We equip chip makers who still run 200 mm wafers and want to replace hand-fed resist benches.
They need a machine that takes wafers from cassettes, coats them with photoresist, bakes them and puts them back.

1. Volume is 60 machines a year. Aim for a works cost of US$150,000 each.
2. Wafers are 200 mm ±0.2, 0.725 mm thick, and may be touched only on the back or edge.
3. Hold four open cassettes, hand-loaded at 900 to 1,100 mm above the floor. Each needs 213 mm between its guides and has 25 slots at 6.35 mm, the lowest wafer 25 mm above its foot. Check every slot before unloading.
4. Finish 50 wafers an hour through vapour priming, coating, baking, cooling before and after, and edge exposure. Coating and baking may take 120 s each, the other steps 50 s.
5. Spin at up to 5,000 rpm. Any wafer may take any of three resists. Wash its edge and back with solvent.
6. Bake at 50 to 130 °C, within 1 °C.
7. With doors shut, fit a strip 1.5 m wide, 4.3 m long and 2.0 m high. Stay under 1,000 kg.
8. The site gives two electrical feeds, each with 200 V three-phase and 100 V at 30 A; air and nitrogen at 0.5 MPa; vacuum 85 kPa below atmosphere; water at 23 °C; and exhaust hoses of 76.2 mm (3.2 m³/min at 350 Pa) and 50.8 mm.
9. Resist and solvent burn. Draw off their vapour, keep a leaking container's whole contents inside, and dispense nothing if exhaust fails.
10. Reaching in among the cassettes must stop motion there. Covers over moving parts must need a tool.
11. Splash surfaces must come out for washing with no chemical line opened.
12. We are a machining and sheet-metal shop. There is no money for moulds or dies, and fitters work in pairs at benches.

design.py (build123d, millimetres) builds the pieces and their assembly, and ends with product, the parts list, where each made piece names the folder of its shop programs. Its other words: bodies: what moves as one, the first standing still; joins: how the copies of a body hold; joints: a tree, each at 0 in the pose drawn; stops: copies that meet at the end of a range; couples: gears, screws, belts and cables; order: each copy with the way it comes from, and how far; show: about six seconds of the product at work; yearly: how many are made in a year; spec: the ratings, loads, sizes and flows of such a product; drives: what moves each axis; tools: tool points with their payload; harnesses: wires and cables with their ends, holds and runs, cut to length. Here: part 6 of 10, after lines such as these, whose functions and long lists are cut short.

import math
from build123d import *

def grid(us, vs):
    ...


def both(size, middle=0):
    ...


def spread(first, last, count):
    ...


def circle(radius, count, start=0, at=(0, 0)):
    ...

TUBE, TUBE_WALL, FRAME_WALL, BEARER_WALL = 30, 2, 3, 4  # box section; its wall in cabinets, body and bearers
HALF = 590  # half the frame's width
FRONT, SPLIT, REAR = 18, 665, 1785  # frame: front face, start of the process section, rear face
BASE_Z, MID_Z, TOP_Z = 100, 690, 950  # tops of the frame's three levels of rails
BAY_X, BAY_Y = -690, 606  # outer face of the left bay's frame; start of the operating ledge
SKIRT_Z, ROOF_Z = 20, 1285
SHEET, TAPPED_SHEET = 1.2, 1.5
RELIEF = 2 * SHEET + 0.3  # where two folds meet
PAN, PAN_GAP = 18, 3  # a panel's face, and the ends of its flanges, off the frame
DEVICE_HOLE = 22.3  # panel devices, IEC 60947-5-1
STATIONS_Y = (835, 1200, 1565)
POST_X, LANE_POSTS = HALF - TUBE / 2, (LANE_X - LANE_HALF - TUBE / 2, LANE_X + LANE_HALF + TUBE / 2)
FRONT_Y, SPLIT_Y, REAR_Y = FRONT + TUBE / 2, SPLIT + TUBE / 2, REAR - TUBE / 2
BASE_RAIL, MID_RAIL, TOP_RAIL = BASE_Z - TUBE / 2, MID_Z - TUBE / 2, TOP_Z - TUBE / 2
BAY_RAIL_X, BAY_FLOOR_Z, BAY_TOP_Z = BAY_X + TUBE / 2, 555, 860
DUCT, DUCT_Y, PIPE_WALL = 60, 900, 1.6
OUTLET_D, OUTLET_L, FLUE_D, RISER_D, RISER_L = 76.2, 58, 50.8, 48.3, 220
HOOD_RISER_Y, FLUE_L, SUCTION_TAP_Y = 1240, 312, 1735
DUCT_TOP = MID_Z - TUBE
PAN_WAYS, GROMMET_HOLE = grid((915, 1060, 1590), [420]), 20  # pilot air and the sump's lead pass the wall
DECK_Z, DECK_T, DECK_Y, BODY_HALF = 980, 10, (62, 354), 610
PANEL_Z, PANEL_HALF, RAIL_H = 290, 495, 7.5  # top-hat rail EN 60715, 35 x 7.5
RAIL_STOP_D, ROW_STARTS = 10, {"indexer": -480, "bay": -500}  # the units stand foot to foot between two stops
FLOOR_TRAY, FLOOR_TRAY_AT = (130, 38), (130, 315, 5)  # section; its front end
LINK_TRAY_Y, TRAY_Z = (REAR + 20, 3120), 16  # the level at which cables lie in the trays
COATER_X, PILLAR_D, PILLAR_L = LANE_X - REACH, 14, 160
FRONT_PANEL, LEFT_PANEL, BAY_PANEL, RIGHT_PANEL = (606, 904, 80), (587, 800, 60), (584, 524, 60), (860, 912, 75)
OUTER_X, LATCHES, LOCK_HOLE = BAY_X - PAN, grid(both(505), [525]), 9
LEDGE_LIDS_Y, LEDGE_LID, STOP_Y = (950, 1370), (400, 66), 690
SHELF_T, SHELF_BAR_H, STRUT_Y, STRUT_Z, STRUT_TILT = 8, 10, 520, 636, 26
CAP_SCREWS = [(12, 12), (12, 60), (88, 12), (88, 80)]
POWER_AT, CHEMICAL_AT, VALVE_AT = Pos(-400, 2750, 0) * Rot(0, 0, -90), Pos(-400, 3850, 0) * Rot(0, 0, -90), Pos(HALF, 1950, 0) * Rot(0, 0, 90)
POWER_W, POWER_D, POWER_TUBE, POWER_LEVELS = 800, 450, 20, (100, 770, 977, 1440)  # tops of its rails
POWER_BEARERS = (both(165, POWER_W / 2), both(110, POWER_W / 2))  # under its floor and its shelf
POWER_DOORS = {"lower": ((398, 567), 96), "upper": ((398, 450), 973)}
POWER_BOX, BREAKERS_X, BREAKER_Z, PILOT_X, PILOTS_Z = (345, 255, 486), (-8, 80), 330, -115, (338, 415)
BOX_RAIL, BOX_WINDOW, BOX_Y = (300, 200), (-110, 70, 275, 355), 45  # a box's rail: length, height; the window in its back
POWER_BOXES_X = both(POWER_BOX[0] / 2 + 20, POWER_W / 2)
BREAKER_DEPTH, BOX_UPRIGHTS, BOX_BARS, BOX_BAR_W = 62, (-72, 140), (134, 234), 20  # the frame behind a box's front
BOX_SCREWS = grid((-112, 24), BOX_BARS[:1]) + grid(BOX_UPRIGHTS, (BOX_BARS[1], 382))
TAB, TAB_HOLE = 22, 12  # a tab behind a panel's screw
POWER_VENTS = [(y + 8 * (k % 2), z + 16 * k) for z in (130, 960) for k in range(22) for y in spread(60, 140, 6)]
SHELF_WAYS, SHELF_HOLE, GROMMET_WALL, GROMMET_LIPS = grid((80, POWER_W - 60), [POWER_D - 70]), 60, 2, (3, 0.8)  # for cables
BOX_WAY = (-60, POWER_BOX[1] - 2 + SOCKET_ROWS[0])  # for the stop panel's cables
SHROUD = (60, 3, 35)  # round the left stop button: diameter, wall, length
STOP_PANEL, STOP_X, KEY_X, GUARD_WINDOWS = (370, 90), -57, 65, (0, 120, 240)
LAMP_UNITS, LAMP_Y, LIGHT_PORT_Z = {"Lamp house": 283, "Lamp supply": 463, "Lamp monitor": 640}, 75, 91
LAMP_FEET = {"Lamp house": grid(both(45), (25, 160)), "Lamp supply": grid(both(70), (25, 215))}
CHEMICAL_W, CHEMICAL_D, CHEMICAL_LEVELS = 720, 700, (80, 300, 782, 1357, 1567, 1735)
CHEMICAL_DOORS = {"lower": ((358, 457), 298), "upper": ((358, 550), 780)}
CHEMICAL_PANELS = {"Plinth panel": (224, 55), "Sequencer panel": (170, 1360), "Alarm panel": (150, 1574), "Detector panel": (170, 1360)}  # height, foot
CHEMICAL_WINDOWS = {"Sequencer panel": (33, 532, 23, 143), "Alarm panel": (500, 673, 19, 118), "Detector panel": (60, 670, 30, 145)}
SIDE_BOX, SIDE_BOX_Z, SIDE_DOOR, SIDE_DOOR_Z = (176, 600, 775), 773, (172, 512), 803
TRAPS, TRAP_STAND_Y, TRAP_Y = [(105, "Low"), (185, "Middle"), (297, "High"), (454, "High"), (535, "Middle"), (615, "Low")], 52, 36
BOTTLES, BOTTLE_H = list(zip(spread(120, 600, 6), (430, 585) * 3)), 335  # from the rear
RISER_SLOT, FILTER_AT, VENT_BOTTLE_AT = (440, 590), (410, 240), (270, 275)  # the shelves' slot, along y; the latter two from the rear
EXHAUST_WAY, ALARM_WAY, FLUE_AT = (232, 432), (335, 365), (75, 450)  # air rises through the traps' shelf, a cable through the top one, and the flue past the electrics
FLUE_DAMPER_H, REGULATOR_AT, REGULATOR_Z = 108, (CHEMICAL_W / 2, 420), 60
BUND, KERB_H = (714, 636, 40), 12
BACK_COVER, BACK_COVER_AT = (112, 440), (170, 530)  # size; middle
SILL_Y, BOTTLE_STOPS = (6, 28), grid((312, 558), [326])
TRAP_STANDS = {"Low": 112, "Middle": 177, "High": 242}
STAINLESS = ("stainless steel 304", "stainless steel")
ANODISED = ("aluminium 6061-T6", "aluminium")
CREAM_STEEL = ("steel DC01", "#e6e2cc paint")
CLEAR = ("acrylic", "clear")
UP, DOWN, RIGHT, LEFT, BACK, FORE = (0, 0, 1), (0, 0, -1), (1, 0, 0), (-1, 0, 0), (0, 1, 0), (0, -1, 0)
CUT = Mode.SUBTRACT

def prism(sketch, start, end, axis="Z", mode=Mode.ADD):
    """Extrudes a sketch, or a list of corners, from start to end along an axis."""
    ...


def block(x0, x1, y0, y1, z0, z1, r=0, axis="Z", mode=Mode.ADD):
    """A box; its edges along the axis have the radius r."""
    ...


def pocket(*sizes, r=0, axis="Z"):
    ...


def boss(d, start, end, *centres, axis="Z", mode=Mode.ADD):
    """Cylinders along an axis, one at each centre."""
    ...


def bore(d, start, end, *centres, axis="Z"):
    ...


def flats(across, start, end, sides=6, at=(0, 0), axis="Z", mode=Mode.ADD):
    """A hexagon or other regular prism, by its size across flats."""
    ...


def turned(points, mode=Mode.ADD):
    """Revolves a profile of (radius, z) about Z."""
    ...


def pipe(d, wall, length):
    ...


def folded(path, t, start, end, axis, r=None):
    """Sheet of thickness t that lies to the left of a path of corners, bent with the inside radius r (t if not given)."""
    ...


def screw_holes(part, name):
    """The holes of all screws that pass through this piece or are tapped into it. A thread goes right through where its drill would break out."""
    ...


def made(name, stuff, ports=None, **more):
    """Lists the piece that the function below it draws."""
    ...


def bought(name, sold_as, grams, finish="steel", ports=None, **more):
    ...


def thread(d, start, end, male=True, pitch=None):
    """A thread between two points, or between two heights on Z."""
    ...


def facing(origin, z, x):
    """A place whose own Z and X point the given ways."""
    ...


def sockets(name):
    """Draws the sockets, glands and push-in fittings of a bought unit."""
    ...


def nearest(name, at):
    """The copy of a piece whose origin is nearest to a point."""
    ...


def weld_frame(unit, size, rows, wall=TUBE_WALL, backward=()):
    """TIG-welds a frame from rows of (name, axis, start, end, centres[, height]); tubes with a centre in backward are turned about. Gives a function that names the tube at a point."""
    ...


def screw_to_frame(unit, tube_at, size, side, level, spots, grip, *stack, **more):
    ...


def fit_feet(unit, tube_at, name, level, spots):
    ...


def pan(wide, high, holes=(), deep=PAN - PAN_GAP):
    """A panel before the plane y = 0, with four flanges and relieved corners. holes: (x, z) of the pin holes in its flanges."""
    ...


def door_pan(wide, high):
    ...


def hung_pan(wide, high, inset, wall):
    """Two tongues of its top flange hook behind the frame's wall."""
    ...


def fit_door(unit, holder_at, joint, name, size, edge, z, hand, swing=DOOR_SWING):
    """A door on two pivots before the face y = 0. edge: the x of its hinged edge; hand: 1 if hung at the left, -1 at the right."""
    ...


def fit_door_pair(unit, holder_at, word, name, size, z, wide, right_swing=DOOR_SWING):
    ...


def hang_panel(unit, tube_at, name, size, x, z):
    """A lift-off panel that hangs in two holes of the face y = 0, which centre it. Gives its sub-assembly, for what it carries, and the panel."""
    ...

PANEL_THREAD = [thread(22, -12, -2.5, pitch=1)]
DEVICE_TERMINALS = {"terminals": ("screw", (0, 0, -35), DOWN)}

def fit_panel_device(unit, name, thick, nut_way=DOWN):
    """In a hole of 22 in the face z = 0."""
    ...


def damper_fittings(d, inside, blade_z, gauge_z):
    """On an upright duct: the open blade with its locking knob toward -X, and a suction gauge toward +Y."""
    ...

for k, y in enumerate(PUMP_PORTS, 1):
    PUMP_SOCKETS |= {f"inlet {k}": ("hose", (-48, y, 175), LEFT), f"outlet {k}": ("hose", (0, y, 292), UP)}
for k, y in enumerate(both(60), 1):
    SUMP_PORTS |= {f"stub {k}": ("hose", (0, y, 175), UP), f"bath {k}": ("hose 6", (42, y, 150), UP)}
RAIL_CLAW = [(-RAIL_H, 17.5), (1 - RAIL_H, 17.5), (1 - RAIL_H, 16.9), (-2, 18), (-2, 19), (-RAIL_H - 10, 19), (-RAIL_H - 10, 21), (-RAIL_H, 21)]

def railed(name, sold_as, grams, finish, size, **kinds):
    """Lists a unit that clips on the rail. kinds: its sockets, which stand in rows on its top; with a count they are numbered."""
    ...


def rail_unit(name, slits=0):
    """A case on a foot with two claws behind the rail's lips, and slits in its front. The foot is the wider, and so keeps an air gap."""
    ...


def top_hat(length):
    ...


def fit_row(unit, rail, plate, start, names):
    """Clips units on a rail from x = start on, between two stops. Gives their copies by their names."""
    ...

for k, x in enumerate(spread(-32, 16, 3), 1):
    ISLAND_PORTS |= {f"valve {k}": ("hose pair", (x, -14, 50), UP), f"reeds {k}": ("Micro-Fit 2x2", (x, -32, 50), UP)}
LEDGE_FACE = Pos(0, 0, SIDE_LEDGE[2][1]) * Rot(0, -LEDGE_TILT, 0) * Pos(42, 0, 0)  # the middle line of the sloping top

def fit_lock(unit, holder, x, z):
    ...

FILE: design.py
@made("Shelf bar", ANODISED)
def make_shelf_bar():
    # Stiffens the shelf from the front post to the bearer
    with BuildPart() as part:
        block(-9, 9, 0, BAY_Y - FRONT - 6, 0, SHELF_BAR_H)
        pocket(-5, -2, 30, BAY_Y, SHELF_BAR_H - 1.5, SHELF_BAR_H, r=1.4)
        screw_holes(part, "Shelf bar")
    return part.part


@made("Strut bracket", ("stainless steel 304", "#e4e6e6 paint"))
def make_strut_bracket():
    with BuildPart() as part:
        folded([(0, 60), (0, 0), (70, 0), (70, 60)], 2, -20, 20, "Y")
        screw_holes(part, "Strut bracket")
    return part.part


@bought("Gas spring", "gas spring 15 x 6, stroke 60, 50 N, with eyes", 90, "#dfe3e8 paint")
def make_gas_spring():
    # Eye to eye along X
    with BuildPart() as part:
        boss(6, 4, 40, axis="X")
        boss(15, 40, 205, axis="X")
        boss(6, 205, 212, axis="X")
        boss(11, -3.5, 3.5, (0, 0), (216, 0), axis="Y")
        bore(4.5, -4, 4, (216, 0), axis="Y")
        screw_holes(part, "Gas spring")
    return part.part


def weld_bay(machine, frame):
    """Gives the bay's front and the gas spring's bracket."""
    tube = lambda *p: frame(machine, p)
    sill, stubs = tube(BAY_RAIL_X, 300, BAY_FLOOR_Z), [tube(-BODY_HALF, FRONT_Y, z) for z in (BASE_Z, BAY_TOP_Z)]
    machine.put("Bay wall", (TUBE_WALL - HALF, FRONT + TUBE, BAY_FLOOR_Z), way=RIGHT, travel=1300, weld=[tube(-POST_X, y, 700) for y in (FRONT_Y, SPLIT_Y)])
    floor = machine.put("Bay floor", (BAY_X, FRONT + TUBE, BAY_FLOOR_Z), way=LEFT, travel=120, weld=sill)
    bracket = machine.put("Strut bracket", (BAY_X + 14, STRUT_Y, BAY_FLOOR_Z + SHEET), way=LEFT, travel=120, weld=floor)
    front = machine.put("Bay front", (OUTER_X, 0, SKIRT_Z), way=FORE, weld=stubs)
    return front, bracket


def fit_bay(machine, frame, front, bracket):
    tube = lambda *p: frame(machine, p)
    post = tube(BAY_RAIL_X, FRONT_Y, 500)
    machine.put("Bay facing", (OUTER_X + 11, 0, SKIRT_Z + 4), way=FORE, glue=front)
    machine.put("Bay top facing", (OUTER_X + 11, 0, BAY_TOP_Z - 14), way=FORE, glue=front)
    spring = machine.put("Gas spring", Pos(BAY_X + 7, FRONT + TUBE + 3.5, STRUT_Z) * Rot(0, 180 + STRUT_TILT, 0), way=LEFT)
    machine.screw("button 4x12", BACK, FRONT + TUBE, [(BAY_X + 7, STRUT_Z)], 7, spring, post)
    spring = machine.put("Gas spring", Pos(BAY_X + 78.5, STRUT_Y, BAY_FLOOR_Z + 48) * Rot(0, 0, 90) * Rot(0, -76, 0), way=[(-20, 0, 0), (0, -40, 0), (-100, 0, 0)])
    machine.screw("button 4x12", LEFT, BAY_X + 82, [(STRUT_Y, BAY_FLOOR_Z + 48)], 7, spring, bracket)
    shelf, bar = machine.put("Bay shelf", (BAY_X, FRONT + 1, BAY_TOP_Z), way=[(0, 0, 2), (-120, 0, 0)]), machine.put("Shelf bar", (BAY_RAIL_X, FRONT + 1, BAY_TOP_Z + SHELF_T), way=LEFT)
    screw_to_frame(machine, frame, "button 4x12", UP, BAY_TOP_Z, grid([BAY_RAIL_X + 45], (FRONT_Y, BAY_Y - TUBE / 2)), SHELF_T, shelf)
    screw_to_frame(machine, frame, "cap 4x30", UP, BAY_TOP_Z, [(BAY_RAIL_X + 3, BAY_Y - TUBE / 2)], SHELF_T + SHELF_BAR_H, bar, shelf)
    machine.screw("cap 4x16", UP, BAY_TOP_Z + SHELF_T, grid([BAY_RAIL_X + 3], (60, 180, 370)), SHELF_BAR_H, bar, shelf)

    place = Pos(OUTER_X, BAY_Y, BAY_TOP_Z)
    bench, length = machine.aside("side ledge", place), REAR - BAY_Y
    ledge = bench.put("Side ledge", weld=tube(BAY_RAIL_X, STATIONS_Y[1], BAY_TOP_Z))
    ribs = [bench.put("Ledge rib", (0, y, 0), way=side, weld=ledge) for y, side in ((0, FORE), (length - 3, BACK))]
    stop = bench.at(LEDGE_FACE * Pos(0, STOP_Y - BAY_Y, 0))
    stop.put("Stop guard", weld=ledge)
    fit_panel_device(stop, "Stop button", TAPPED_SHEET)
    machine.fit(bench, LEFT, 130)
    unit = machine.at(place)
    unit.screw("button 3x8", FORE, 0, CAP_SCREWS, 4, unit.put("Ledge cap", (0, -4, 0), way=LEFT, travel=120), ribs[0])
    slope = unit.at(LEDGE_FACE * Pos(0, -BAY_Y, 0))
    for y in LEDGE_LIDS_Y:
        slope.screw("button 3x6", UP, 0, grid([0], both(LEDGE_LID[0] / 2 - 9, y)), SHEET, slope.put("Ledge lid", (0, y, 0)), ledge)


def fit_panels(machine, frame):
    rear = machine.put("Rear panel", (0, REAR, 0), way=BACK)
    screw_to_frame(machine, frame, "button 4x6", BACK, REAR, grid(both(POST_X), (150, 900)), SHEET, rear)
    machine.put("Duct damper", (COATER_X, REAR - TUBE + 2 + OUTLET_L + 46, DUCT_TOP - DUCT / 2), way=[(0, 22, 0), (-400, 0, 0)], clamp="Duct outlet-1")
    front = machine.at(Pos(0, FRONT, 0))
    for name, x, (u, z) in zip(("Front left panel", "Front panel"), (-FRONT_PANEL[0] - 2, 2), LATCHES):
        hang_panel(front, frame, name, FRONT_PANEL, x, SKIRT_Z)
        fit_lock(front, nearest("Lock keeper", (u, FRONT, z)), u, z)
    left, right = machine.at(Pos(BAY_X, REAR, 0) * Rot(0, 0, -90)), machine.at(Pos(HALF, DECK_Y[0], 0) * Rot(0, 0, 90))
    for side, panels in ((left, [("Left panel", LEFT_PANEL)] * 2 + [("Bay panel", BAY_PANEL)]), (right, [("Right panel", RIGHT_PANEL)] * 2)):
        x = 0
        for name, size in panels:
            hang_panel(side, frame, name, size, x, SKIRT_Z)
            fit_lock(side, frame(side, (x + size[0] / 2, 0, BASE_RAIL)), x + size[0] / 2, BASE_RAIL)
            x += size[0] + 3


# ================================================================ Power and lamp cabinet

def cabinet_lid(wide, deep):
    """A pan that stands on its flanges."""
    pan(wide, deep, deep=PAN)


def fit_lid(unit, tube_at, name, deep, z):
    unit.put(name, Pos(0, 0, z) * Rot(-90, 0, 0), travel=220, weld=[tube_at(unit, (100, y, z - 1)) for y in (1, deep - 1)])


@bought("Shelf grommet", "open grommet for a hole of 60 in sheet of 2, EPDM", 6, "black rubber", material="rubber EPDM")
def make_shelf_grommet():
    r, (upper, lower) = SHELF_HOLE / 2, GROMMET_LIPS
    with BuildPart() as part:
        turned([(r - GROMMET_WALL, -1.5), (r + lower, -1.5), (r + lower, 0), (r, 0), (r, 2), (r + upper, 2), (r + upper, 4), (r - GROMMET_WALL, 4)])
    return part.part

@made("Power cabinet shelf", STAINLESS)
def make_power_cabinet_shelf():
    with BuildPart() as part:
        block(0, POWER_W, POWER_TUBE + 0.5, POWER_D - POWER_TUBE - 0.5, 0, 2)
        bore(SHELF_HOLE, 0, 2, *SHELF_WAYS)
        screw_holes(part, "Power cabinet shelf")
    return part.part


@made("Power cabinet floor", STAINLESS)
def make_power_cabinet_floor():
    with BuildPart() as part:
        block(0, POWER_W, POWER_TUBE + 0.5, POWER_D - POWER_TUBE - 0.5, 0, 2)
        pocket(250, 550, POWER_D - 110, POWER_D - 40, 0, 2, r=10)  # cable entry
        screw_holes(part, "Power cabinet floor")
    return part.part


@made("Power cabinet shell", STAINLESS)
def make_power_cabinet_shell():
    # Back and sides in one, each side with two bands of vents
    with BuildPart() as part:
        folded([(0, 0), (0, POWER_D), (POWER_W, POWER_D), (POWER_W, 0)], SHEET, 0, POWER_LEVELS[3] - POWER_LEVELS[0] + POWER_TUBE, "Z")
        bore(10, -SHEET, POWER_W + SHEET, *POWER_VENTS, axis="X")
    return part.part


@made("Power cabinet lid", STAINLESS)
def make_power_cabinet_lid():
    with BuildPart() as part:
        cabinet_lid(POWER_W, POWER_D)
    return part.part


@made("Belt panel", STAINLESS)
def make_belt_panel():
    # Closes the front between the stop panels and the upper doors
    with BuildPart() as part:
        block(2, POWER_W - 2, -SHEET, 0, 0, 189)
        screw_holes(part, "Belt panel")
    return part.part


@made("Stop panel", STAINLESS)
def make_stop_panel():
    with BuildPart() as part:
        wide, high = STOP_PANEL
        folded([(24, high), (0, high), (0, 0), (24, 0)], 2, *both(wide / 2), "X")
        bore(DEVICE_HOLE, 0, 2, *grid((STOP_X, KEY_X), [high / 2]), axis="Y")
        screw_holes(part, "Stop panel")
    return part.part


@made("Stop shroud", CLEAR)
def make_stop_shroud():
    # Keeps a passing sleeve off the stop button
    with BuildPart() as part:
        pipe(*SHROUD)
    return part.part


@bought("Key switch", "key switch, 22 hole, 250 V 3 A, with key", 45, "chrome", threads=PANEL_THREAD, ports=DEVICE_TERMINALS)
def make_key_switch():
    with BuildPart() as part:
        turned([(0, -35), (11, -35), (11, 0), (14, 0), (14, 4), (9, 7), (0, 7)])
        block(-1, 1, -10, 10, 7, 28, r=5, axis="X")
    return part.part


@bought("Pilot lamp", "pilot lamp, 22 hole, 200 V 1 W, white", 25, "#aab6dc plastic", threads=PANEL_THREAD, ports=DEVICE_TERMINALS)
def make_pilot_lamp():
    with BuildPart() as part:
        turned([(0, -35), (11, -35), (11, 0), (15, 0), (15, 5), (10, 5), (10, 16, 5), (0, 16)])
    return part.part


def power_box(hand):
    """The front, on a foot; a window for the breakers and two lamp holes. It unscrews, and lays the terminals, fuses and contactor open."""
    wide, _, high = POWER_BOX
    folded([(0, high), (0, 2), (-22, 2)], 2, *both(wide / 2), "X")
    pocket(*both(87, hand * sum(BREAKERS_X) / 2), 0, 2, *both(26, BREAKER_Z))
    bore(7, 0, 2, (-hand * 105, -13))
    bore(DEVICE_HOLE, 0, 2, *grid([hand * PILOT_X], PILOTS_Z), axis="Y")


@made("Left power box", CREAM_STEEL)
def make_left_power_box():
    with BuildPart() as part:
        power_box(1)
        screw_holes(part, "Left power box")
    return part.part


@made("Right power box", CREAM_STEEL)
def make_right_power_box():
    with BuildPart() as part:
        power_box(-1)
        screw_holes(part, "Right power box")
    return part.part


@made("Power box back", CREAM_STEEL)
def make_power_box_back():
    # Back, sides and top in one; cables leave by the window
    with BuildPart() as part:
        wide, deep, high = POWER_BOX
        side = [(wide / 2, 2), (wide / 2, deep)]
        folded(side + [(-x, y) for x, y in side[::-1]], 2, 5, high - 5, "Z")
        folded([(deep + 22, 2), (deep, 2), (deep, 10)], 2, *both(wide / 2 - 10), "X")
        folded([(deep, high - 10), (deep, high), (3, high)], 2, *both(wide / 2 - 4.5), "X")
        pocket(*BOX_WINDOW[:2], deep - 2, deep, *BOX_WINDOW[2:], r=10, axis="Y")
        bore(GROMMET_HOLE, high - 2, high, BOX_WAY)
        screw_holes(part, "Power box back")
    return part.part


@made("Power box frame", CREAM_STEEL)
def make_power_box_frame():
    # Welded into the box's mouth, either way round; it takes the front's screws
    half, top, w = POWER_BOX[0] / 2 - 2, POWER_BOX[2] - 2, BOX_BAR_W / 2
    with BuildPart() as part:
        for x, z in zip(BOX_UPRIGHTS, BOX_BARS):
            block(*both(w, x), -1, 1, z, top)
        for z in BOX_BARS:
            block(-half, half, -1, 1, *both(w, z))
        screw_holes(part, "Power box frame")
    return part.part


@made("Panel tab", STAINLESS)
def make_panel_tab():
    # Welded to the frame behind a panel's screw
    with BuildPart() as part:
        prism([(-TAB / 2, 0), (TAB / 2, 0), (TAB / 2, TAB, 4), (-TAB / 2, TAB, 4)], 0, 2, "Y")
        screw_holes(part, "Panel tab")
    return part.part


def fit_tab(unit, tube_at, at, way):
    """A tab that points away from a tube. Gives it, and the place of its screw."""
    tab = unit.put("Panel tab", facing(at, way, Vector(BACK).cross(Vector(way))), way=FORE, weld=tube_at(unit, at))
    return tab, (at[0] + TAB_HOLE * way[0], at[2] + TAB_HOLE * way[2])


@bought("Breaker", "earth leakage breaker for a top-hat rail, 3 poles, 200 V 30 A", 600, "#1d3358 plastic", ports={"line": ("ferrule", (0, 32, 62), UP), "load": ("ferrule", (0, 32, -62), DOWN)})
def make_breaker():
    side = [(y + BREAKER_DEPTH + RAIL_H, z) for y, z in RAIL_CLAW] + [(BREAKER_DEPTH, 62), (2.5, 62)]
    with BuildPart() as part:
        prism(side + [(y, -z) for y, z in side[::-1]], -42, 42, "X")
        block(-42, 42, -2, 2.5, -25, 25)
        block(-8, 8, -14, -2, -18, 4, r=2, axis="X")
        sockets("Breaker")
    return part.part


@bought("Breaker rail", "top-hat rail EN 60715, 35 x 7.5, plain steel, cut to 341", 115, "steel", material="steel DC01")
def make_breaker_rail():
    # Welded between the box's sides
    with BuildPart() as part:
        top_hat(POWER_BOX[0] - 4)
    return part.part


@bought("Box rail", "top-hat rail EN 60715, 35 x 7.5, cut to 300", 100, "zinc steel")
def make_box_rail():
    with BuildPart() as part:
        top_hat(BOX_RAIL[0])
        screw_holes(part, "Box rail")
    return part.part


@railed("Contactor", "magnetic contactor, 3 poles, 200 V 32 A, coil 100 V", 550, "#303236 plastic", (80, 90, 80), line="ferrule", load="ferrule", coil="ferrule")
def make_contactor():
    return rail_unit("Contactor", 4)


@railed("Power terminals", "terminal strip, 16 groups of 4 ways, 41 A 600 V, with earth terminals, 10 A fuses for the outlets and 2 A for coil and lamps", 750, "#9a9da2 plastic", (180, 72, 70), group=("ferrule", 16))
def make_power_terminals():
    return rail_unit("Power terminals", 32)


@bought("Lamp house", "ultraviolet lamp house, mercury 250 W, with shutter and light guide port", 6500, "#dfe3d8 paint", ports={"guide": ("mould", (-10, -26, LIGHT_PORT_Z), FORE),
        "lamp": ("Mini-Fit 2x2", (40, 185, 120), BACK), "shutter": ("Micro-Fit 2x2", (40, 185, 250), BACK)})
def make_lamp_house():
    with BuildPart() as part:
        block(-87, 87, 0, 185, 26, 363, r=2)
        boss(20, 0, 26, *LAMP_FEET["Lamp house"])
        boss(66, -10, 0, (-10, LIGHT_PORT_Z), axis="Y")
        boss(44, -16, -10, (-10, LIGHT_PORT_Z), axis="Y")
        boss(16, -26, -16, (-10, LIGHT_PORT_Z), axis="Y")
        boss(5, -18, -16, *circle(18, 4, at=(-10, LIGHT_PORT_Z)), axis="Y")
        boss(8, LIGHT_PORT_Z + 30, LIGHT_PORT_Z + 44, (-10, -5))  # thumb screw
        screw_holes(part, "Lamp house")
        sockets("Lamp house")
    return part.part


@bought("Lamp supply", "mercury lamp power supply 100 V 250 W, with timer and hour meter", 9000, "#e6e4d6 paint", ports={label: ("Mini-Fit 2x2", (x, 240, z), BACK) for label, x, z in (("lamp", -40, 120), ("mains", 50, 90), ("outlet", 50, 180))})
def make_lamp_supply():
    with BuildPart() as part:
        block(-90, 90, 0, 240, 6, 346, r=2)
        boss(20, 0, 6, *LAMP_FEET["Lamp supply"])
        block(-68, -20, -8, 0, 257, 307)
        pocket(-61, -27, -8, -7, 287, 301)
        for x in spread(-50, -29, 4):
            block(*both(2, x), -10, -8, 264, 278)
        block(21, 71, -3, 0, 269, 296)
        pocket(36, 64, -3, -2, 277, 287)
        for x, z in grid((-45, 0, 45), [199]) + [(-2, 70)]:
            block(*both(8, x), -4, 0, *both(8, z))
        block(35, 53, -5, 0, 56, 86)
        boss(7, -3, 0, *grid((-45, 0, 45), [137]), axis="Y")
        prism([(40, 346), (55, 346), (62, 362), (178, 362), (185, 346), (200, 346), (186, 370, 6), (54, 370, 6)], -10, 10, "X")
        screw_holes(part, "Lamp supply")
        sockets("Lamp supply")
    return part.part


@bought("Lamp monitor", "ultraviolet intensity monitor and shutter controller, 100 V 30 W", 5000, "#e9e3c8 paint", ports={"mains": ("Mini-Fit 2x2", (-30, 240, 180), BACK),
        "shutter": ("Micro-Fit 2x2", (-60, 240, 250), BACK), "link": ("RJ45", (50, 240, 110), BACK), "onward": ("RJ45", (50, 240, 140), BACK)})
def make_lamp_monitor():
    with BuildPart() as part:
        block(-83, 83, 0, 240, 0, 354, r=2)
        block(-83, 83, -16, 0, 0, 2)
        pocket(-61, 69, 0, 1, 14, 302)
        block(-60, 68, -0.5, 1, 15, 301)
        pocket(-46, -20, 0, 2, 316, 332)
        block(28, 40, -4, 0, 318, 330)
        boss(5, -3, 0, (58, 324), axis="Y")
        bore(14, -1, 4, (52, 166), (-45, 24), axis="Y")
        for z in (40, 240):
            boss(6, z, z + 40, (-61, -2))
        screw_holes(part, "Lamp monitor")
        sockets("Lamp monitor")
    return part.part


def fit_power_cabinet(machine):
    unit, wide, deep, t = machine.aside("power cabinet", POWER_AT), POWER_W, POWER_D, POWER_TUBE
    (base, belt, shelf_z, top), xs, ys = POWER_LEVELS, (t / 2, wide - t / 2), (t / 2, deep - t / 2)
    levels, belt_rail = [z - t / 2 for z in (base, shelf_z, top)], (ys[0], belt - t / 2)
    tube_at = weld_frame(unit, t, [
        ("Power cabinet post", "Z", base - t, top, grid(xs, ys)),
        ("Power cabinet rail", "X", t, wide - t, grid(ys, levels) + [belt_rail]),
        ("Power cabinet side rail", "Y", t, deep - t, [(x, z) for bearers, z in zip(POWER_BEARERS, levels) for x in xs + bearers]),
        ("Power cabinet mullion", "Z", base, belt - t, [(wide / 2, ys[0])])], backward=grid(xs, ys[1:]) + [belt_rail])
    fit_feet(unit, tube_at, "Small insert foot", base - t, grid(xs, ys))
    floor = unit.put("Power cabinet floor", (0, 0, base), way=RIGHT, travel=wide + 20, weld=[tube_at(unit, (x, 100, base)) for x in (*xs, *POWER_BEARERS[0])])
    shelf = unit.put("Power cabinet shelf", (0, 0, shelf_z), way=RIGHT, travel=wide + 20, weld=[tube_at(unit, (x, 100, shelf_z)) for x in (*xs, *POWER_BEARERS[1])])
    unit.put("Power cabinet shell", (0, 0, base - t), way=BACK, travel=deep + 20, weld=[tube_at(unit, (x, 1, 500)) for x in xs])
    fit_lid(unit, tube_at, "Power cabinet lid", deep, top)
    unit.put("Shelf grommet", *[(*spot, shelf_z) for spot in SHELF_WAYS], snap=shelf)
    stop_z, middles = belt - t - STOP_PANEL[1], both((STOP_PANEL[0] + t) / 2, wide / 2)
    panels = []
    for middle in middles:
        tabs = [fit_tab(unit, tube_at, (x, 2, stop_z + 22), way) for x, way in zip(both(STOP_PANEL[0] / 2, middle), (RIGHT, LEFT))]
        panels.append(unit.put("Stop panel", (middle, 0, stop_z), way=FORE))
        for tab, spot in tabs:
            unit.screw("button 4x6", FORE, 2, [spot], 2, panels[-1], tab)
    face = lambda u, x, z: u.at(facing((x, 0, z), FORE, RIGHT))
    face(unit, middles[0] + STOP_X, stop_z + STOP_PANEL[1] / 2).put("Stop shroud", glue=panels[0])
    for x, (name, u) in grid(middles, (("Stop button", STOP_X), ("Key switch", KEY_X))):
        fit_panel_device(face(unit, x + u, stop_z + STOP_PANEL[1] / 2), name, 2, [(0, 0, -40), (0, -90, 0), (0, 0, 100)])
    for name, x in LAMP_UNITS.items():
        seat = unit.at(Pos(x, LAMP_Y, shelf_z + 2))
        case = seat.put(name, way=FORE, travel=350)
        if name in LAMP_FEET:
            seat.screw("cap 5x16", DOWN, 0, LAMP_FEET[name][::3], 2, shelf, case, travel=80)
        else:
            seat.screw("button 4x6", UP, 0, grid(both(60), [-9]), 2, case, shelf, travel=30)
    tabs = [fit_tab(unit, tube_at, (wide / 2, 0, z), way) for z, way in ((belt, UP), (shelf_z - t, DOWN))]
    cover = unit.put("Belt panel", (0, 0, belt - 4), way=FORE)
    screw_to_frame(unit, tube_at, "button 4x6", FORE, 0, grid(xs, [z for _, (_, z) in tabs]), SHEET, cover)
    for tab, spot in tabs:
        unit.screw("button 4x6", FORE, 0, [spot], SHEET, cover, tab)
    for side, hand, panel, middle in zip(("Left", "Right"), (1, -1), panels, POWER_BOXES_X):
        place = Pos(middle, BOX_Y, base + 2)
        bench = unit.aside(f"{side.lower()} power box", place)
        back, inner = bench.put("Power box back"), bench.at(Pos(0, POWER_BOX[1] - 2, BOX_RAIL[1]))
        bridge = bench.put("Breaker rail", (0, BREAKER_DEPTH + RAIL_H, BREAKER_Z), way=DOWN, travel=360, weld=back)
        bars = bench.put("Power box frame", Pos(0, 3, 0) * Rot(0, 0, 90 - 90 * hand), way=FORE, weld=back)
        bench.put("Tube grommet", (*BOX_WAY, POWER_BOX[2] - 2), snap=back)
        fit_row(inner, inner.put("Box rail", way=[(0, -10, 0), (0, 0, -230)]), back, 2 * RAIL_STOP_D - BOX_RAIL[0] / 2, ("Power terminals", "Contactor"))
        bench.put("Breaker", *[(hand * x, 0, BREAKER_Z) for x in BREAKERS_X], way=FORE, travel=80, snap=bridge)
        front = bench.aside(f"{side.lower()} power box front")
        box = front.put(f"{side} power box")
        for z in PILOTS_Z:
            fit_panel_device(face(front, hand * PILOT_X, z), "Pilot lamp", 2)
        bench.fit(front, FORE)
        bench.screw("button 4x6", FORE, 2, [(hand * x, z) for x, z in BOX_SCREWS], 2, box, bars)
        unit.fit(bench, FORE, 350)
        unit.at(place).screw("button 4x8", UP, 0, grid(both(70), [-13]), 2, box, floor)
        unit.at(place).screw("button 4x8", DOWN, 0, [(0, POWER_BOX[1] + 13)], 2, floor, back)
        holder_at = lambda u, p: panel if stop_z <= p[2] <= stop_z + 2 else tube_at(u, p)
        size, z = POWER_DOORS["lower"]
        fit_door(unit, holder_at, f"power lower {side.lower()} door", "Power cabinet lower door", size, wide * (hand < 0), z, hand)
    fit_door_pair(unit, tube_at, "power upper", "Power cabinet upper door", *POWER_DOORS["upper"], wide)
    machine.fit(unit, LEFT, 600)
    (x, _, z), y = FLOOR_TRAY_AT, LINK_TRAY_Y[0]
    tray = machine.put("Link tray", (x, y, z - TAPPED_SHEET), way=BACK, travel=100)
    machine.screw("button 3x6", UP, z, grid(both(25, x), [y + 30]), TAPPED_SHEET, "Floor tray-1", tray)


@made("Power cabinet lower door", STAINLESS)
def make_power_cabinet_lower_door():
    with BuildPart() as part:
        door_pan(*POWER_DOORS["lower"][0])
    return part.part


@made("Power cabinet upper door", STAINLESS)
def make_power_cabinet_upper_door():
    with BuildPart() as part:
        door_pan(*POWER_DOORS["upper"][0])
    return part.part


# ================================================================ Chemical cabinet

def chemical_panel(name):
    hung_pan(CHEMICAL_W, CHEMICAL_PANELS[name][0], TUBE / 2, TUBE_WALL)
    if name in CHEMICAL_WINDOWS:
        x0, x1, z0, z1 = CHEMICAL_WINDOWS[name]
        pocket(x0, x1, -PAN, -10, z0, z1, r=2, axis="Y")


def pane(name):
    x0, x1, z0, z1 = CHEMICAL_WINDOWS[name]
    block(x0 - 6, x1 + 6, SHEET - PAN, SHEET + 3 - PAN, z0 - 6, z1 + 6)


def trap_stand(name):
    folded([(-20, 0), (0, 0), (0, TRAP_STANDS[name])], 2, -39, 39, "X")


@made("Trap sill", STAINLESS)
def make_trap_sill():
    # A guard strip before the traps' feet
    with BuildPart() as part:
        folded([(SILL_Y[0], 12), (SILL_Y[0], 0), (SILL_Y[1], 0)], 2, *both(CHEMICAL_W / 2 - TUBE - 1), "X")
        screw_holes(part, "Trap sill")
    return part.part


def bund_angle(high):
    (left, right), (front, rear) = both(BUND[0] / 2), both(BUND[1] / 2)
    folded([(left, front), (right, front), (right, rear - TAPPED_SHEET)], TAPPED_SHEET, 0, high, "Z")


@made("Bund wall", STAINLESS)
def make_bund_wall():
    # Two are seal-welded round the whole of the lowest shelf, under every wet joint; with the canisters in it, the bund holds 14 L
    with BuildPart() as part:
        bund_angle(BUND[2])
    return part.part


@made("Shelf kerb", STAINLESS)
def make_shelf_kerb():
    # Two are seal-welded round bottles, filter and traps. A leak wets this shelf's probe, and overflows by the air hole into the bund
    with BuildPart() as part:
        bund_angle(KERB_H)
    return part.part


@made("Slot collar", STAINLESS)
def make_slot_collar():
    # Walls a shelf's slot off from its bund
    side, inner, (front, rear) = (CHEMICAL_W + BUND[0]) / 2 - TAPPED_SHEET, CHEMICAL_W - TUBE - 53, (RISER_SLOT[0] - 3, RISER_SLOT[1] + 3)
    with BuildPart() as part:
        folded([(side, front), (inner, front), (inner, rear), (side, rear)], TAPPED_SHEET, 0, BUND[2], "Z")
    return part.part


@bought("Flue damper", "flanged butterfly damper for tube 50.8, stainless, lockable, with clamp socket, gauge 500 Pa and a tap M5", 450, "stainless steel", threads=[thread(5, (36, 0, 28), (26, 0, 28), False)])
def make_flue_damper():
    inside = FLUE_D - 2 * PIPE_WALL
    with BuildPart() as part:
        block(-34, 34, -34, 34, 0, 3, r=4)
        boss(FLUE_D + 4, 0, FLUE_DAMPER_H + 20)
        boss(12, 20, 36, (0, 28), axis="X")
        bore(inside, 0, FLUE_DAMPER_H)
        bore(FLUE_D, FLUE_DAMPER_H, FLUE_DAMPER_H + 20)
        bore(5, 20, 36, (0, 28), axis="X")
        damper_fittings(FLUE_D + 4, inside, 62, 28)
        screw_holes(part, "Flue damper")
    return part.part


@made("Flue", STAINLESS)
def make_flue():
    # Tube 50.8. In the chemical cabinet it takes the works' exhaust hose, and draws from under the sequencer's shelf, so that air flows from the electrics down to the chemicals
    with BuildPart() as part:
        pipe(FLUE_D, PIPE_WALL, FLUE_L)
    return part.part


@made("Bottle stop", STAINLESS)
def make_bottle_stop():
    # An upright channel between the traps and the bottles
    with BuildPart() as part:
        folded([(-30, 15), (-30, 0), (30, 0), (30, 15)], TAPPED_SHEET, 0, 420, "Z")
    return part.part


@made("Plinth panel", STAINLESS)
def make_plinth_panel():
    with BuildPart() as part:
        chemical_panel("Plinth panel")
    return part.part


@made("Sequencer panel", STAINLESS)
def make_sequencer_panel():
    with BuildPart() as part:
        chemical_panel("Sequencer panel")
    return part.part


@made("Alarm panel", STAINLESS)
def make_alarm_panel():
    with BuildPart() as part:
        chemical_panel("Alarm panel")
    return part.part


@made("Detector panel", STAINLESS)
def make_detector_panel():
    with BuildPart() as part:
        chemical_panel("Detector panel")
    return part.part


@made("Sequencer pane", CLEAR)
def make_sequencer_pane():
    with BuildPart() as part:
        pane("Sequencer panel")
    return part.part


@made("Alarm pane", CLEAR)
def make_alarm_pane():
    with BuildPart() as part:
        pane("Alarm panel")
    return part.part


@made("Detector pane", CLEAR)
def make_detector_pane():
    with BuildPart() as part:
        pane("Detector panel")
    return part.part


@made("Chemical cabinet lower door", STAINLESS)
def make_chemical_cabinet_lower_door():
    with BuildPart() as part:
        door_pan(*CHEMICAL_DOORS["lower"][0])
    return part.part


@made("Chemical cabinet upper door", STAINLESS)
def make_chemical_cabinet_upper_door():
    with BuildPart() as part:
        door_pan(*CHEMICAL_DOORS["upper"][0])
    return part.part


@made("Chemical cabinet side", STAINLESS)
def make_chemical_cabinet_side():
    with BuildPart() as part:
        block(0, SHEET, 0, CHEMICAL_D, 0, CHEMICAL_LEVELS[-1] - CHEMICAL_LEVELS[0] + TUBE)
    return part.part


@made("Chemical cabinet lid", STAINLESS)
def make_chemical_cabinet_lid():
    # Its rear flange runs on down, and closes the top compartment
    with BuildPart() as part:
        cabinet_lid(CHEMICAL_W, CHEMICAL_D + SHEET)
        block(RELIEF, CHEMICAL_W - RELIEF, 0, CHEMICAL_LEVELS[5] - CHEMICAL_LEVELS[4] + TUBE - 2, CHEMICAL_D, CHEMICAL_D + SHEET)
        bore(FLUE_D + 1, -PAN, 0, FLUE_AT, axis="Y")
    return part.part


@made("Chemical cabinet back", STAINLESS)
def make_chemical_cabinet_back():
    (wide, high), (x, z) = BACK_COVER, BACK_COVER_AT
    with BuildPart() as part:
        block(0, CHEMICAL_W, 0, TAPPED_SHEET, 0, CHEMICAL_LEVELS[2] - CHEMICAL_LEVELS[0])
        pocket(*both(wide / 2 - 15, x), 0, TAPPED_SHEET, *both(high / 2 - 25, z - CHEMICAL_LEVELS[0] + TUBE), r=5, axis="Y")
        screw_holes(part, "Chemical cabinet back")
    return part.part


@made("Back cover", STAINLESS)
def make_back_cover():
    with BuildPart() as part:
        block(*both(BACK_COVER[0] / 2), 0, SHEET, *both(BACK_COVER[1] / 2), r=2, axis="Y")
        screw_holes(part, "Back cover")
    return part.part


def chemical_shelf(hole=SHELF_HOLE, at=EXHAUST_WAY, off_sides=0, off_ends=TUBE + 0.5):
    block(off_sides, CHEMICAL_W - off_sides, off_ends, CHEMICAL_D - off_ends, 0, 2)
    if hole:
        bore(hole, 0, 2, at)
    pocket(CHEMICAL_W - TUBE - 50, CHEMICAL_W - TUBE, *RISER_SLOT, 0, 2, r=5)  # for tubes and cables


@made("Canister shelf", STAINLESS)
def make_canister_shelf():
    with BuildPart() as part:
        chemical_shelf(hole=None)
    return part.part


@made("Trap shelf", STAINLESS)
def make_trap_shelf():
    with BuildPart() as part:
        chemical_shelf()
        screw_holes(part, "Trap shelf")
    return part.part


@made("Sequencer shelf", STAINLESS)
def make_sequencer_shelf():
    with BuildPart() as part:
        chemical_shelf(47, FLUE_AT)
        screw_holes(part, "Sequencer shelf")
    return part.part


@made("Alarm shelf", STAINLESS)
def make_alarm_shelf():
    # Lies on the front and rear rails
    with BuildPart() as part:
        chemical_shelf(SHELF_HOLE, ALARM_WAY, TUBE + 0.5, TUBE / 2)
        bore(FLUE_D + 1, 0, 2, FLUE_AT)
        screw_holes(part, "Alarm shelf")
    return part.part


@made("Side box", STAINLESS)
def make_side_box():
    # Front, side, back, floor and roof in one; the door's opening is in its front
    with BuildPart() as part:
        wide, deep, high = SIDE_BOX
        relief = 2 * TAPPED_SHEET + 0.3
        folded([(0, 0), (wide, 0), (wide, deep), (0, deep)], TAPPED_SHEET, relief, high - relief, "Z")
        folded([(0, 0), (wide, 0), (wide, high), (0, high)], TAPPED_SHEET, relief, deep - relief, "Y")
        pocket(14, wide - 26, 0, 2, SIDE_DOOR_Z - SIDE_BOX_Z + 12, SIDE_DOOR_Z - SIDE_BOX_Z + SIDE_DOOR[1] - 3)
        screw_holes(part, "Side box")
    return part.part


@made("Side box shelf", STAINLESS)
def make_side_box_shelf():
    # Carries the door's catch
    with BuildPart() as part:
        block(0, SIDE_BOX[0] - TAPPED_SHEET, TAPPED_SHEET, SIDE_BOX[1] - TAPPED_SHEET, 0, 2, r=TAPPED_SHEET)
        screw_holes(part, "Side box shelf")
    return part.part


@made("Side box door", STAINLESS)
def make_side_box_door():
    with BuildPart() as part:
        door_pan(*SIDE_DOOR)
    return part.part


@made("Side box cover", STAINLESS)
def make_side_box_cover():
    with BuildPart() as part:
        block(4, SIDE_BOX[0] - 4, -SHEET, 0, 0, 200)
        screw_holes(part, "Side box cover")
    return part.part


@made("Low trap stand", STAINLESS)
def make_low_trap_stand():
    with BuildPart() as part:
        trap_stand("Low")
        screw_holes(part, "Low trap stand")
    return part.part


@made("Middle trap stand", STAINLESS)
def make_middle_trap_stand():
    with BuildPart() as part:
        trap_stand("Middle")
        screw_holes(part, "Middle trap stand")
    return part.part


@made("High trap stand", STAINLESS)
def make_high_trap_stand():
    with BuildPart() as part:
        trap_stand("High")
        screw_holes(part, "High trap stand")
    return part.part


@made("Trap holder", STAINLESS)
def make_trap_holder():
    # The tank stands on its lower leg and passes the upper one
    with BuildPart() as part:
        folded([(66, 0), (0, 0), (0, -60), (66, -60)], 2, -39, 39, "X")
        bore(48.5, -2, 0, (0, TRAP_Y))
        bore(36, -60, -58, (0, TRAP_Y))
        screw_holes(part, "Trap holder")
    return part.part


@bought("Trap tank", "PFA vessel 150 mL, with two-port transfer cap, bottom elbow and tube fittings", 150, "#dfe8ec plastic", material="PFA", threads=[thread(10, (-14, 0, 138), (-14, 0, 146), False, 1)], ports={"inlet": ("hose", (14, 0, 176), UP), "outlet": ("hose", (0, 15, -13), BACK)})
def make_trap_tank():
    with BuildPart() as part:
        turned([(0, 0), (24, 0, 3), (24, 98), (0, 98)])
        flats(56, 98, 132, 8)
        boss(22, 132, 146, (-14, 0), (14, 0))
        flats(14, 146, 176, at=(14, 0))
        block(-7, 7, -7, 15, -22, 0, r=2)
        bore(42, 3, 124)
        bore(4.5, -16, 3)
        bore(4, 0, 15, (0, -13), axis="Y")
        bore(4, 120, 176, (-14, 0), (14, 0))
        bore(10, 138, 146, (-14, 0))
    return part.part


@bought("Vent valve", "stainless plug valve 1/8 with wing handle and PFA elbow", 90, "stainless steel", threads=[thread(10, -7, 0, pitch=1)], ports={"vent": ("hose", (0, 16, 72), BACK)})
def make_vent_valve():
    with BuildPart() as part:
        boss(10, -7, 0)
        flats(16, 0, 62)
        block(-10, 10, -10, 10, 22, 44)
        boss(24, -22, -10, (0, 33), axis="Y")
        block(-22, 22, -24, -16, 28, 38, r=3, axis="Y")
        block(-7, 7, -7, 16, 62, 82, r=2)
        bore(3, -7, 74)
        bore(3, 0, 16, (0, 72), axis="Y")
    return part.part


@bought("Solvent filter", "disposable PTFE filter capsule 0.1 micron, on a foot", 420, "#d9c391 plastic", {"inlet": ("hose 6", (0, 42, 290), BACK), "outlet": ("hose", (0, 0, 375), UP)})
def make_solvent_filter():
    with BuildPart() as part:
        turned([(0, 0), (40, 0), (40, 6), (14, 10), (14, 240), (42, 250), (42, 330), (36, 345), (10, 350), (10, 375), (0, 375)])
        sockets("Solvent filter")
        bore(7.2, 0, 1.2, (0, 30))
        bore(72, 256, 330)
        bore(4, 330, 375)
        bore(4, 0, 45, (0, 290), axis="Y")
        screw_holes(part, "Solvent filter")
    return part.part


VENTS = circle(14, len(TRAPS), 210)


@bought("Vent bottle", "HDPE bottle 1 L, with a cap for six tubes of 4 and a breather", 130, "white plastic", {f"vent {k}": ("hose", (*spot, 180), UP) for k, spot in enumerate(VENTS, 1)}, material="HDPE")
def make_vent_bottle():
    # Catches what the traps' vents let out
    with BuildPart() as part:
        turned([(0, 0), (48, 0, 6), (48, 140, 15), (24, 158), (24, 180), (0, 180)])
        turned([(0, 2), (46, 2, 4), (46, 139, 13), (20, 157), (20, 172), (0, 172)], CUT)
        bore(3, 172, 180, (0, 0), *VENTS)
    return part.part


@bought("Nitrogen regulator", "nitrogen panel 0.5 MPa: regulator 0.1 MPa with gauge and relief valve, a solenoid valve 24 V 2 W, a pilot tap", 900, "stainless steel",
        {**{label: ("hose 6", (x, 30, 50), UP) for label, x in (("primer", -42), ("solvent", 28), ("pilot", 44))}, "inlet": ("hose 6", (-55, 30, 25), LEFT), "coil": ("gland", (55, 30, 25), RIGHT)})
def make_nitrogen_regulator():
    with BuildPart() as part:
        block(-55, 55, 0, 60, 0, 50, r=4)
        boss(38, 50, 105, (-8, 30))
        boss(42, -22, 0, (-8, 25), axis="Y")
        sockets("Nitrogen regulator")
        screw_holes(part, "Nitrogen regulator")
    return part.part


@bought("Resist bottle", "amber glass bottle 3.8 L, with dip tube cap", 1400, "#5a3410 plastic", material="glass", ports={"dip": ("hose", (0, 0, BOTTLE_H), UP)})
def make_resist_bottle():
    with BuildPart() as part:
        turned([(0, 0), (78, 0, 12), (78, 215, 40), (20, 290), (20, BOTTLE_H - 14), (7, BOTTLE_H - 14), (7, BOTTLE_H), (0, BOTTLE_H)])
        turned([(0, 4), (74, 4, 8), (74, 213, 36), (16, 288), (2, 288), (2, BOTTLE_H), (0, BOTTLE_H)], CUT)
        turned([(2, 8), (3, 8), (3, 290), (2, 290)])
        bore(2, 288, BOTTLE_H, (12, 0))  # breather
    return part.part


LEAK_SOCKETS = {"supply": ("Mini-Fit 2x2", (15, 60, 25), BACK), "probe": ("Micro-Fit 2x2", (-15, 60, 70), BACK)}
SEQUENCER_SOCKETS = {label: ("RJ45" if label == "link" else "Mini-Fit 2x3", (x, 90, z), BACK)
                     for labels, z in (([f"leak {k + 1}" for k in range(5)], 25), (["mains", "flow", "valves", "gas", "link"], 65)) for label, x in zip(labels, spread(-56, 56, 5))}
SEQUENCER_SOCKETS["exhaust"] = ("Mini-Fit 2x3", (-56, 90, 45), BACK)


@bought("Leak detector", "liquid leak detector, 100 V 3 W, with buzzer and relay", 300, "#d9d8d2 plastic", ports=LEAK_SOCKETS)
def make_leak_detector():
    with BuildPart() as part:
        block(-38, 38, 0, 60, 36, 140, r=2)
        block(-38, 38, 6, 60, 0, 36)
        block(23, 31, -4, 0, 76, 92)
        bore(1.5, 0, 2, (13, 84), *circle(3.5, 6, at=(13, 84)), axis="Y")  # the buzzer
        boss(5, -2, 0, (-20, 94), (0, 94), (0, 78), axis="Y")
        boss(6, 3, 6, *grid(spread(-30, 30, 7), [24]), axis="Y")
        screw_holes(part, "Leak detector")
        sockets("Leak detector")
    return part.part


@bought("Leak alarm", "water leak alarm, 100 V 3 W, with loudspeaker", 380, "#d8c8b0 plastic", ports=LEAK_SOCKETS)
def make_leak_alarm():
    with BuildPart() as part:
        block(-38, 38, 0, 60, 0, 160, r=6, axis="Y")
        for x in spread(-30, -6, 5):
            pocket(*both(1, x), 0, 1, 40, 150)
        block(8, 32, -3, 0, 40, 51)
        boss(6, -2, 0, *grid(both(6, 20), [122]), axis="Y")
        with BuildSketch(mode=Mode.PRIVATE) as grille:
            for hand, (row, z) in grid((-1, 1), list(enumerate(spread(63, 105, 4)))):
                with Locations(Location((20 + 6 * hand, z), 50 * hand * (1 if row % 2 else -1))):
                    Rectangle(13, 1.4)
                    with GridLocations(1, 6.4, 1, 2):
                        Rectangle(7, 1.4)
        prism(grille.sketch, 0, 2, "Y", CUT)
        screw_holes(part, "Leak alarm")
        sockets("Leak alarm")
    return part.part


@bought("Sequencer", "programmable controller, 24 inputs and 16 relays, 100 V 30 W", 900, "#d9d8d2 plastic", ports=SEQUENCER_SOCKETS)
def make_sequencer():
    with BuildPart() as part:
        block(-72, 72, 0, 90, 0, 94, r=2)
        boss(5, -2, 0, *grid(spread(-60, 36, 13), (76, 86)), axis="Y")
        for x in spread(-62, 62, 20):
            pocket(*both(1.5, x), 0, 2, 24, 58)
        screw_holes(part, "Sequencer")
        sockets("Sequencer")
    return part.part


@bought("Cabinet breaker", "earth leakage breaker in a case, 2 poles, 100 V 15 A", 800, "#8d8f90 plastic", ports={"line": ("gland", (-25, 70, 65), BACK), "load": ("gland", (25, 70, 65), BACK)})
def make_cabinet_breaker():
    with BuildPart() as part:
        block(-52, 52, 0, 70, 0, 134, r=2)
        block(-14, 44, -4, 0, 34, 110)
        block(4, 16, -14, -4, 64, 78)
        screw_holes(part, "Cabinet breaker")
        sockets("Cabinet breaker")
    return part.part


@bought("Flow alarm unit", "flow meter alarm unit, 14 channels, 100 V 10 W", 1500, "#d9d6bc paint", ports={"supply": ("Mini-Fit 2x2", (-50, 120, 50), BACK), "switches": ("Micro-Fit 2x3", (50, 120, 50), BACK)})
def make_flow_alarm_unit():
    with BuildPart() as part:
        block(-90, 90, 0, 120, 0, 125)
        boss(9, -5, 0, *grid(spread(-30, 60, 7), (34, 92)), *grid([-68], (62, 84, 99)), axis="Y")
        block(-76, -60, -5, 0, 28, 44)
        screw_holes(part, "Flow alarm unit")
        sockets("Flow alarm unit")
    return part.part


@bought("Solvent canister", "stainless pressure canister 10 L, 0.3 MPa, with dip tube", 4200, "stainless steel", ports={"dip": ("hose", (-22, 0, 385), UP), "gas": ("hose", (22, 0, 385), UP)})
def make_solvent_canister():
    with BuildPart() as part:
        turned([(0, 0), (115, 0, 12), (115, 290, 30), (45, 325), (45, 350), (0, 350)])
        turned([(0, 2), (113, 2, 10), (113, 288, 28), (43, 323), (0, 323)], CUT)
        boss(16, 350, 385, (-22, 0), (22, 0))
        boss(6, 8, 325, (-22, 0))
        bore(4, 8, 385, (-22, 0), (22, 0))
    return part.part

def stand_box(unit, name, shelf, x, y, z, way=FORE):
    """An appliance that is screwed to a shelf from below."""
    box = unit.put(name, (x, y, z), way=way, travel=y + 130)
    unit.screw("button 4x8", DOWN, z, [(x, y + 30)], 2, shelf, box, travel=120)


def fit_side_box(unit, wall):
    bench = unit.aside("side box", Pos(CHEMICAL_W + SHEET, 0, 0))
    shell = bench.put("Side box", (0, 0, SIDE_BOX_Z), weld=wall)
    shelf = bench.put("Side box shelf", (0, 0, SIDE_DOOR_Z + SIDE_DOOR[1] - 3), way=LEFT, travel=200, weld=shell)
    unit.fit(bench, RIGHT)
    return lambda _, p: shelf if p[1] > 5 else shell
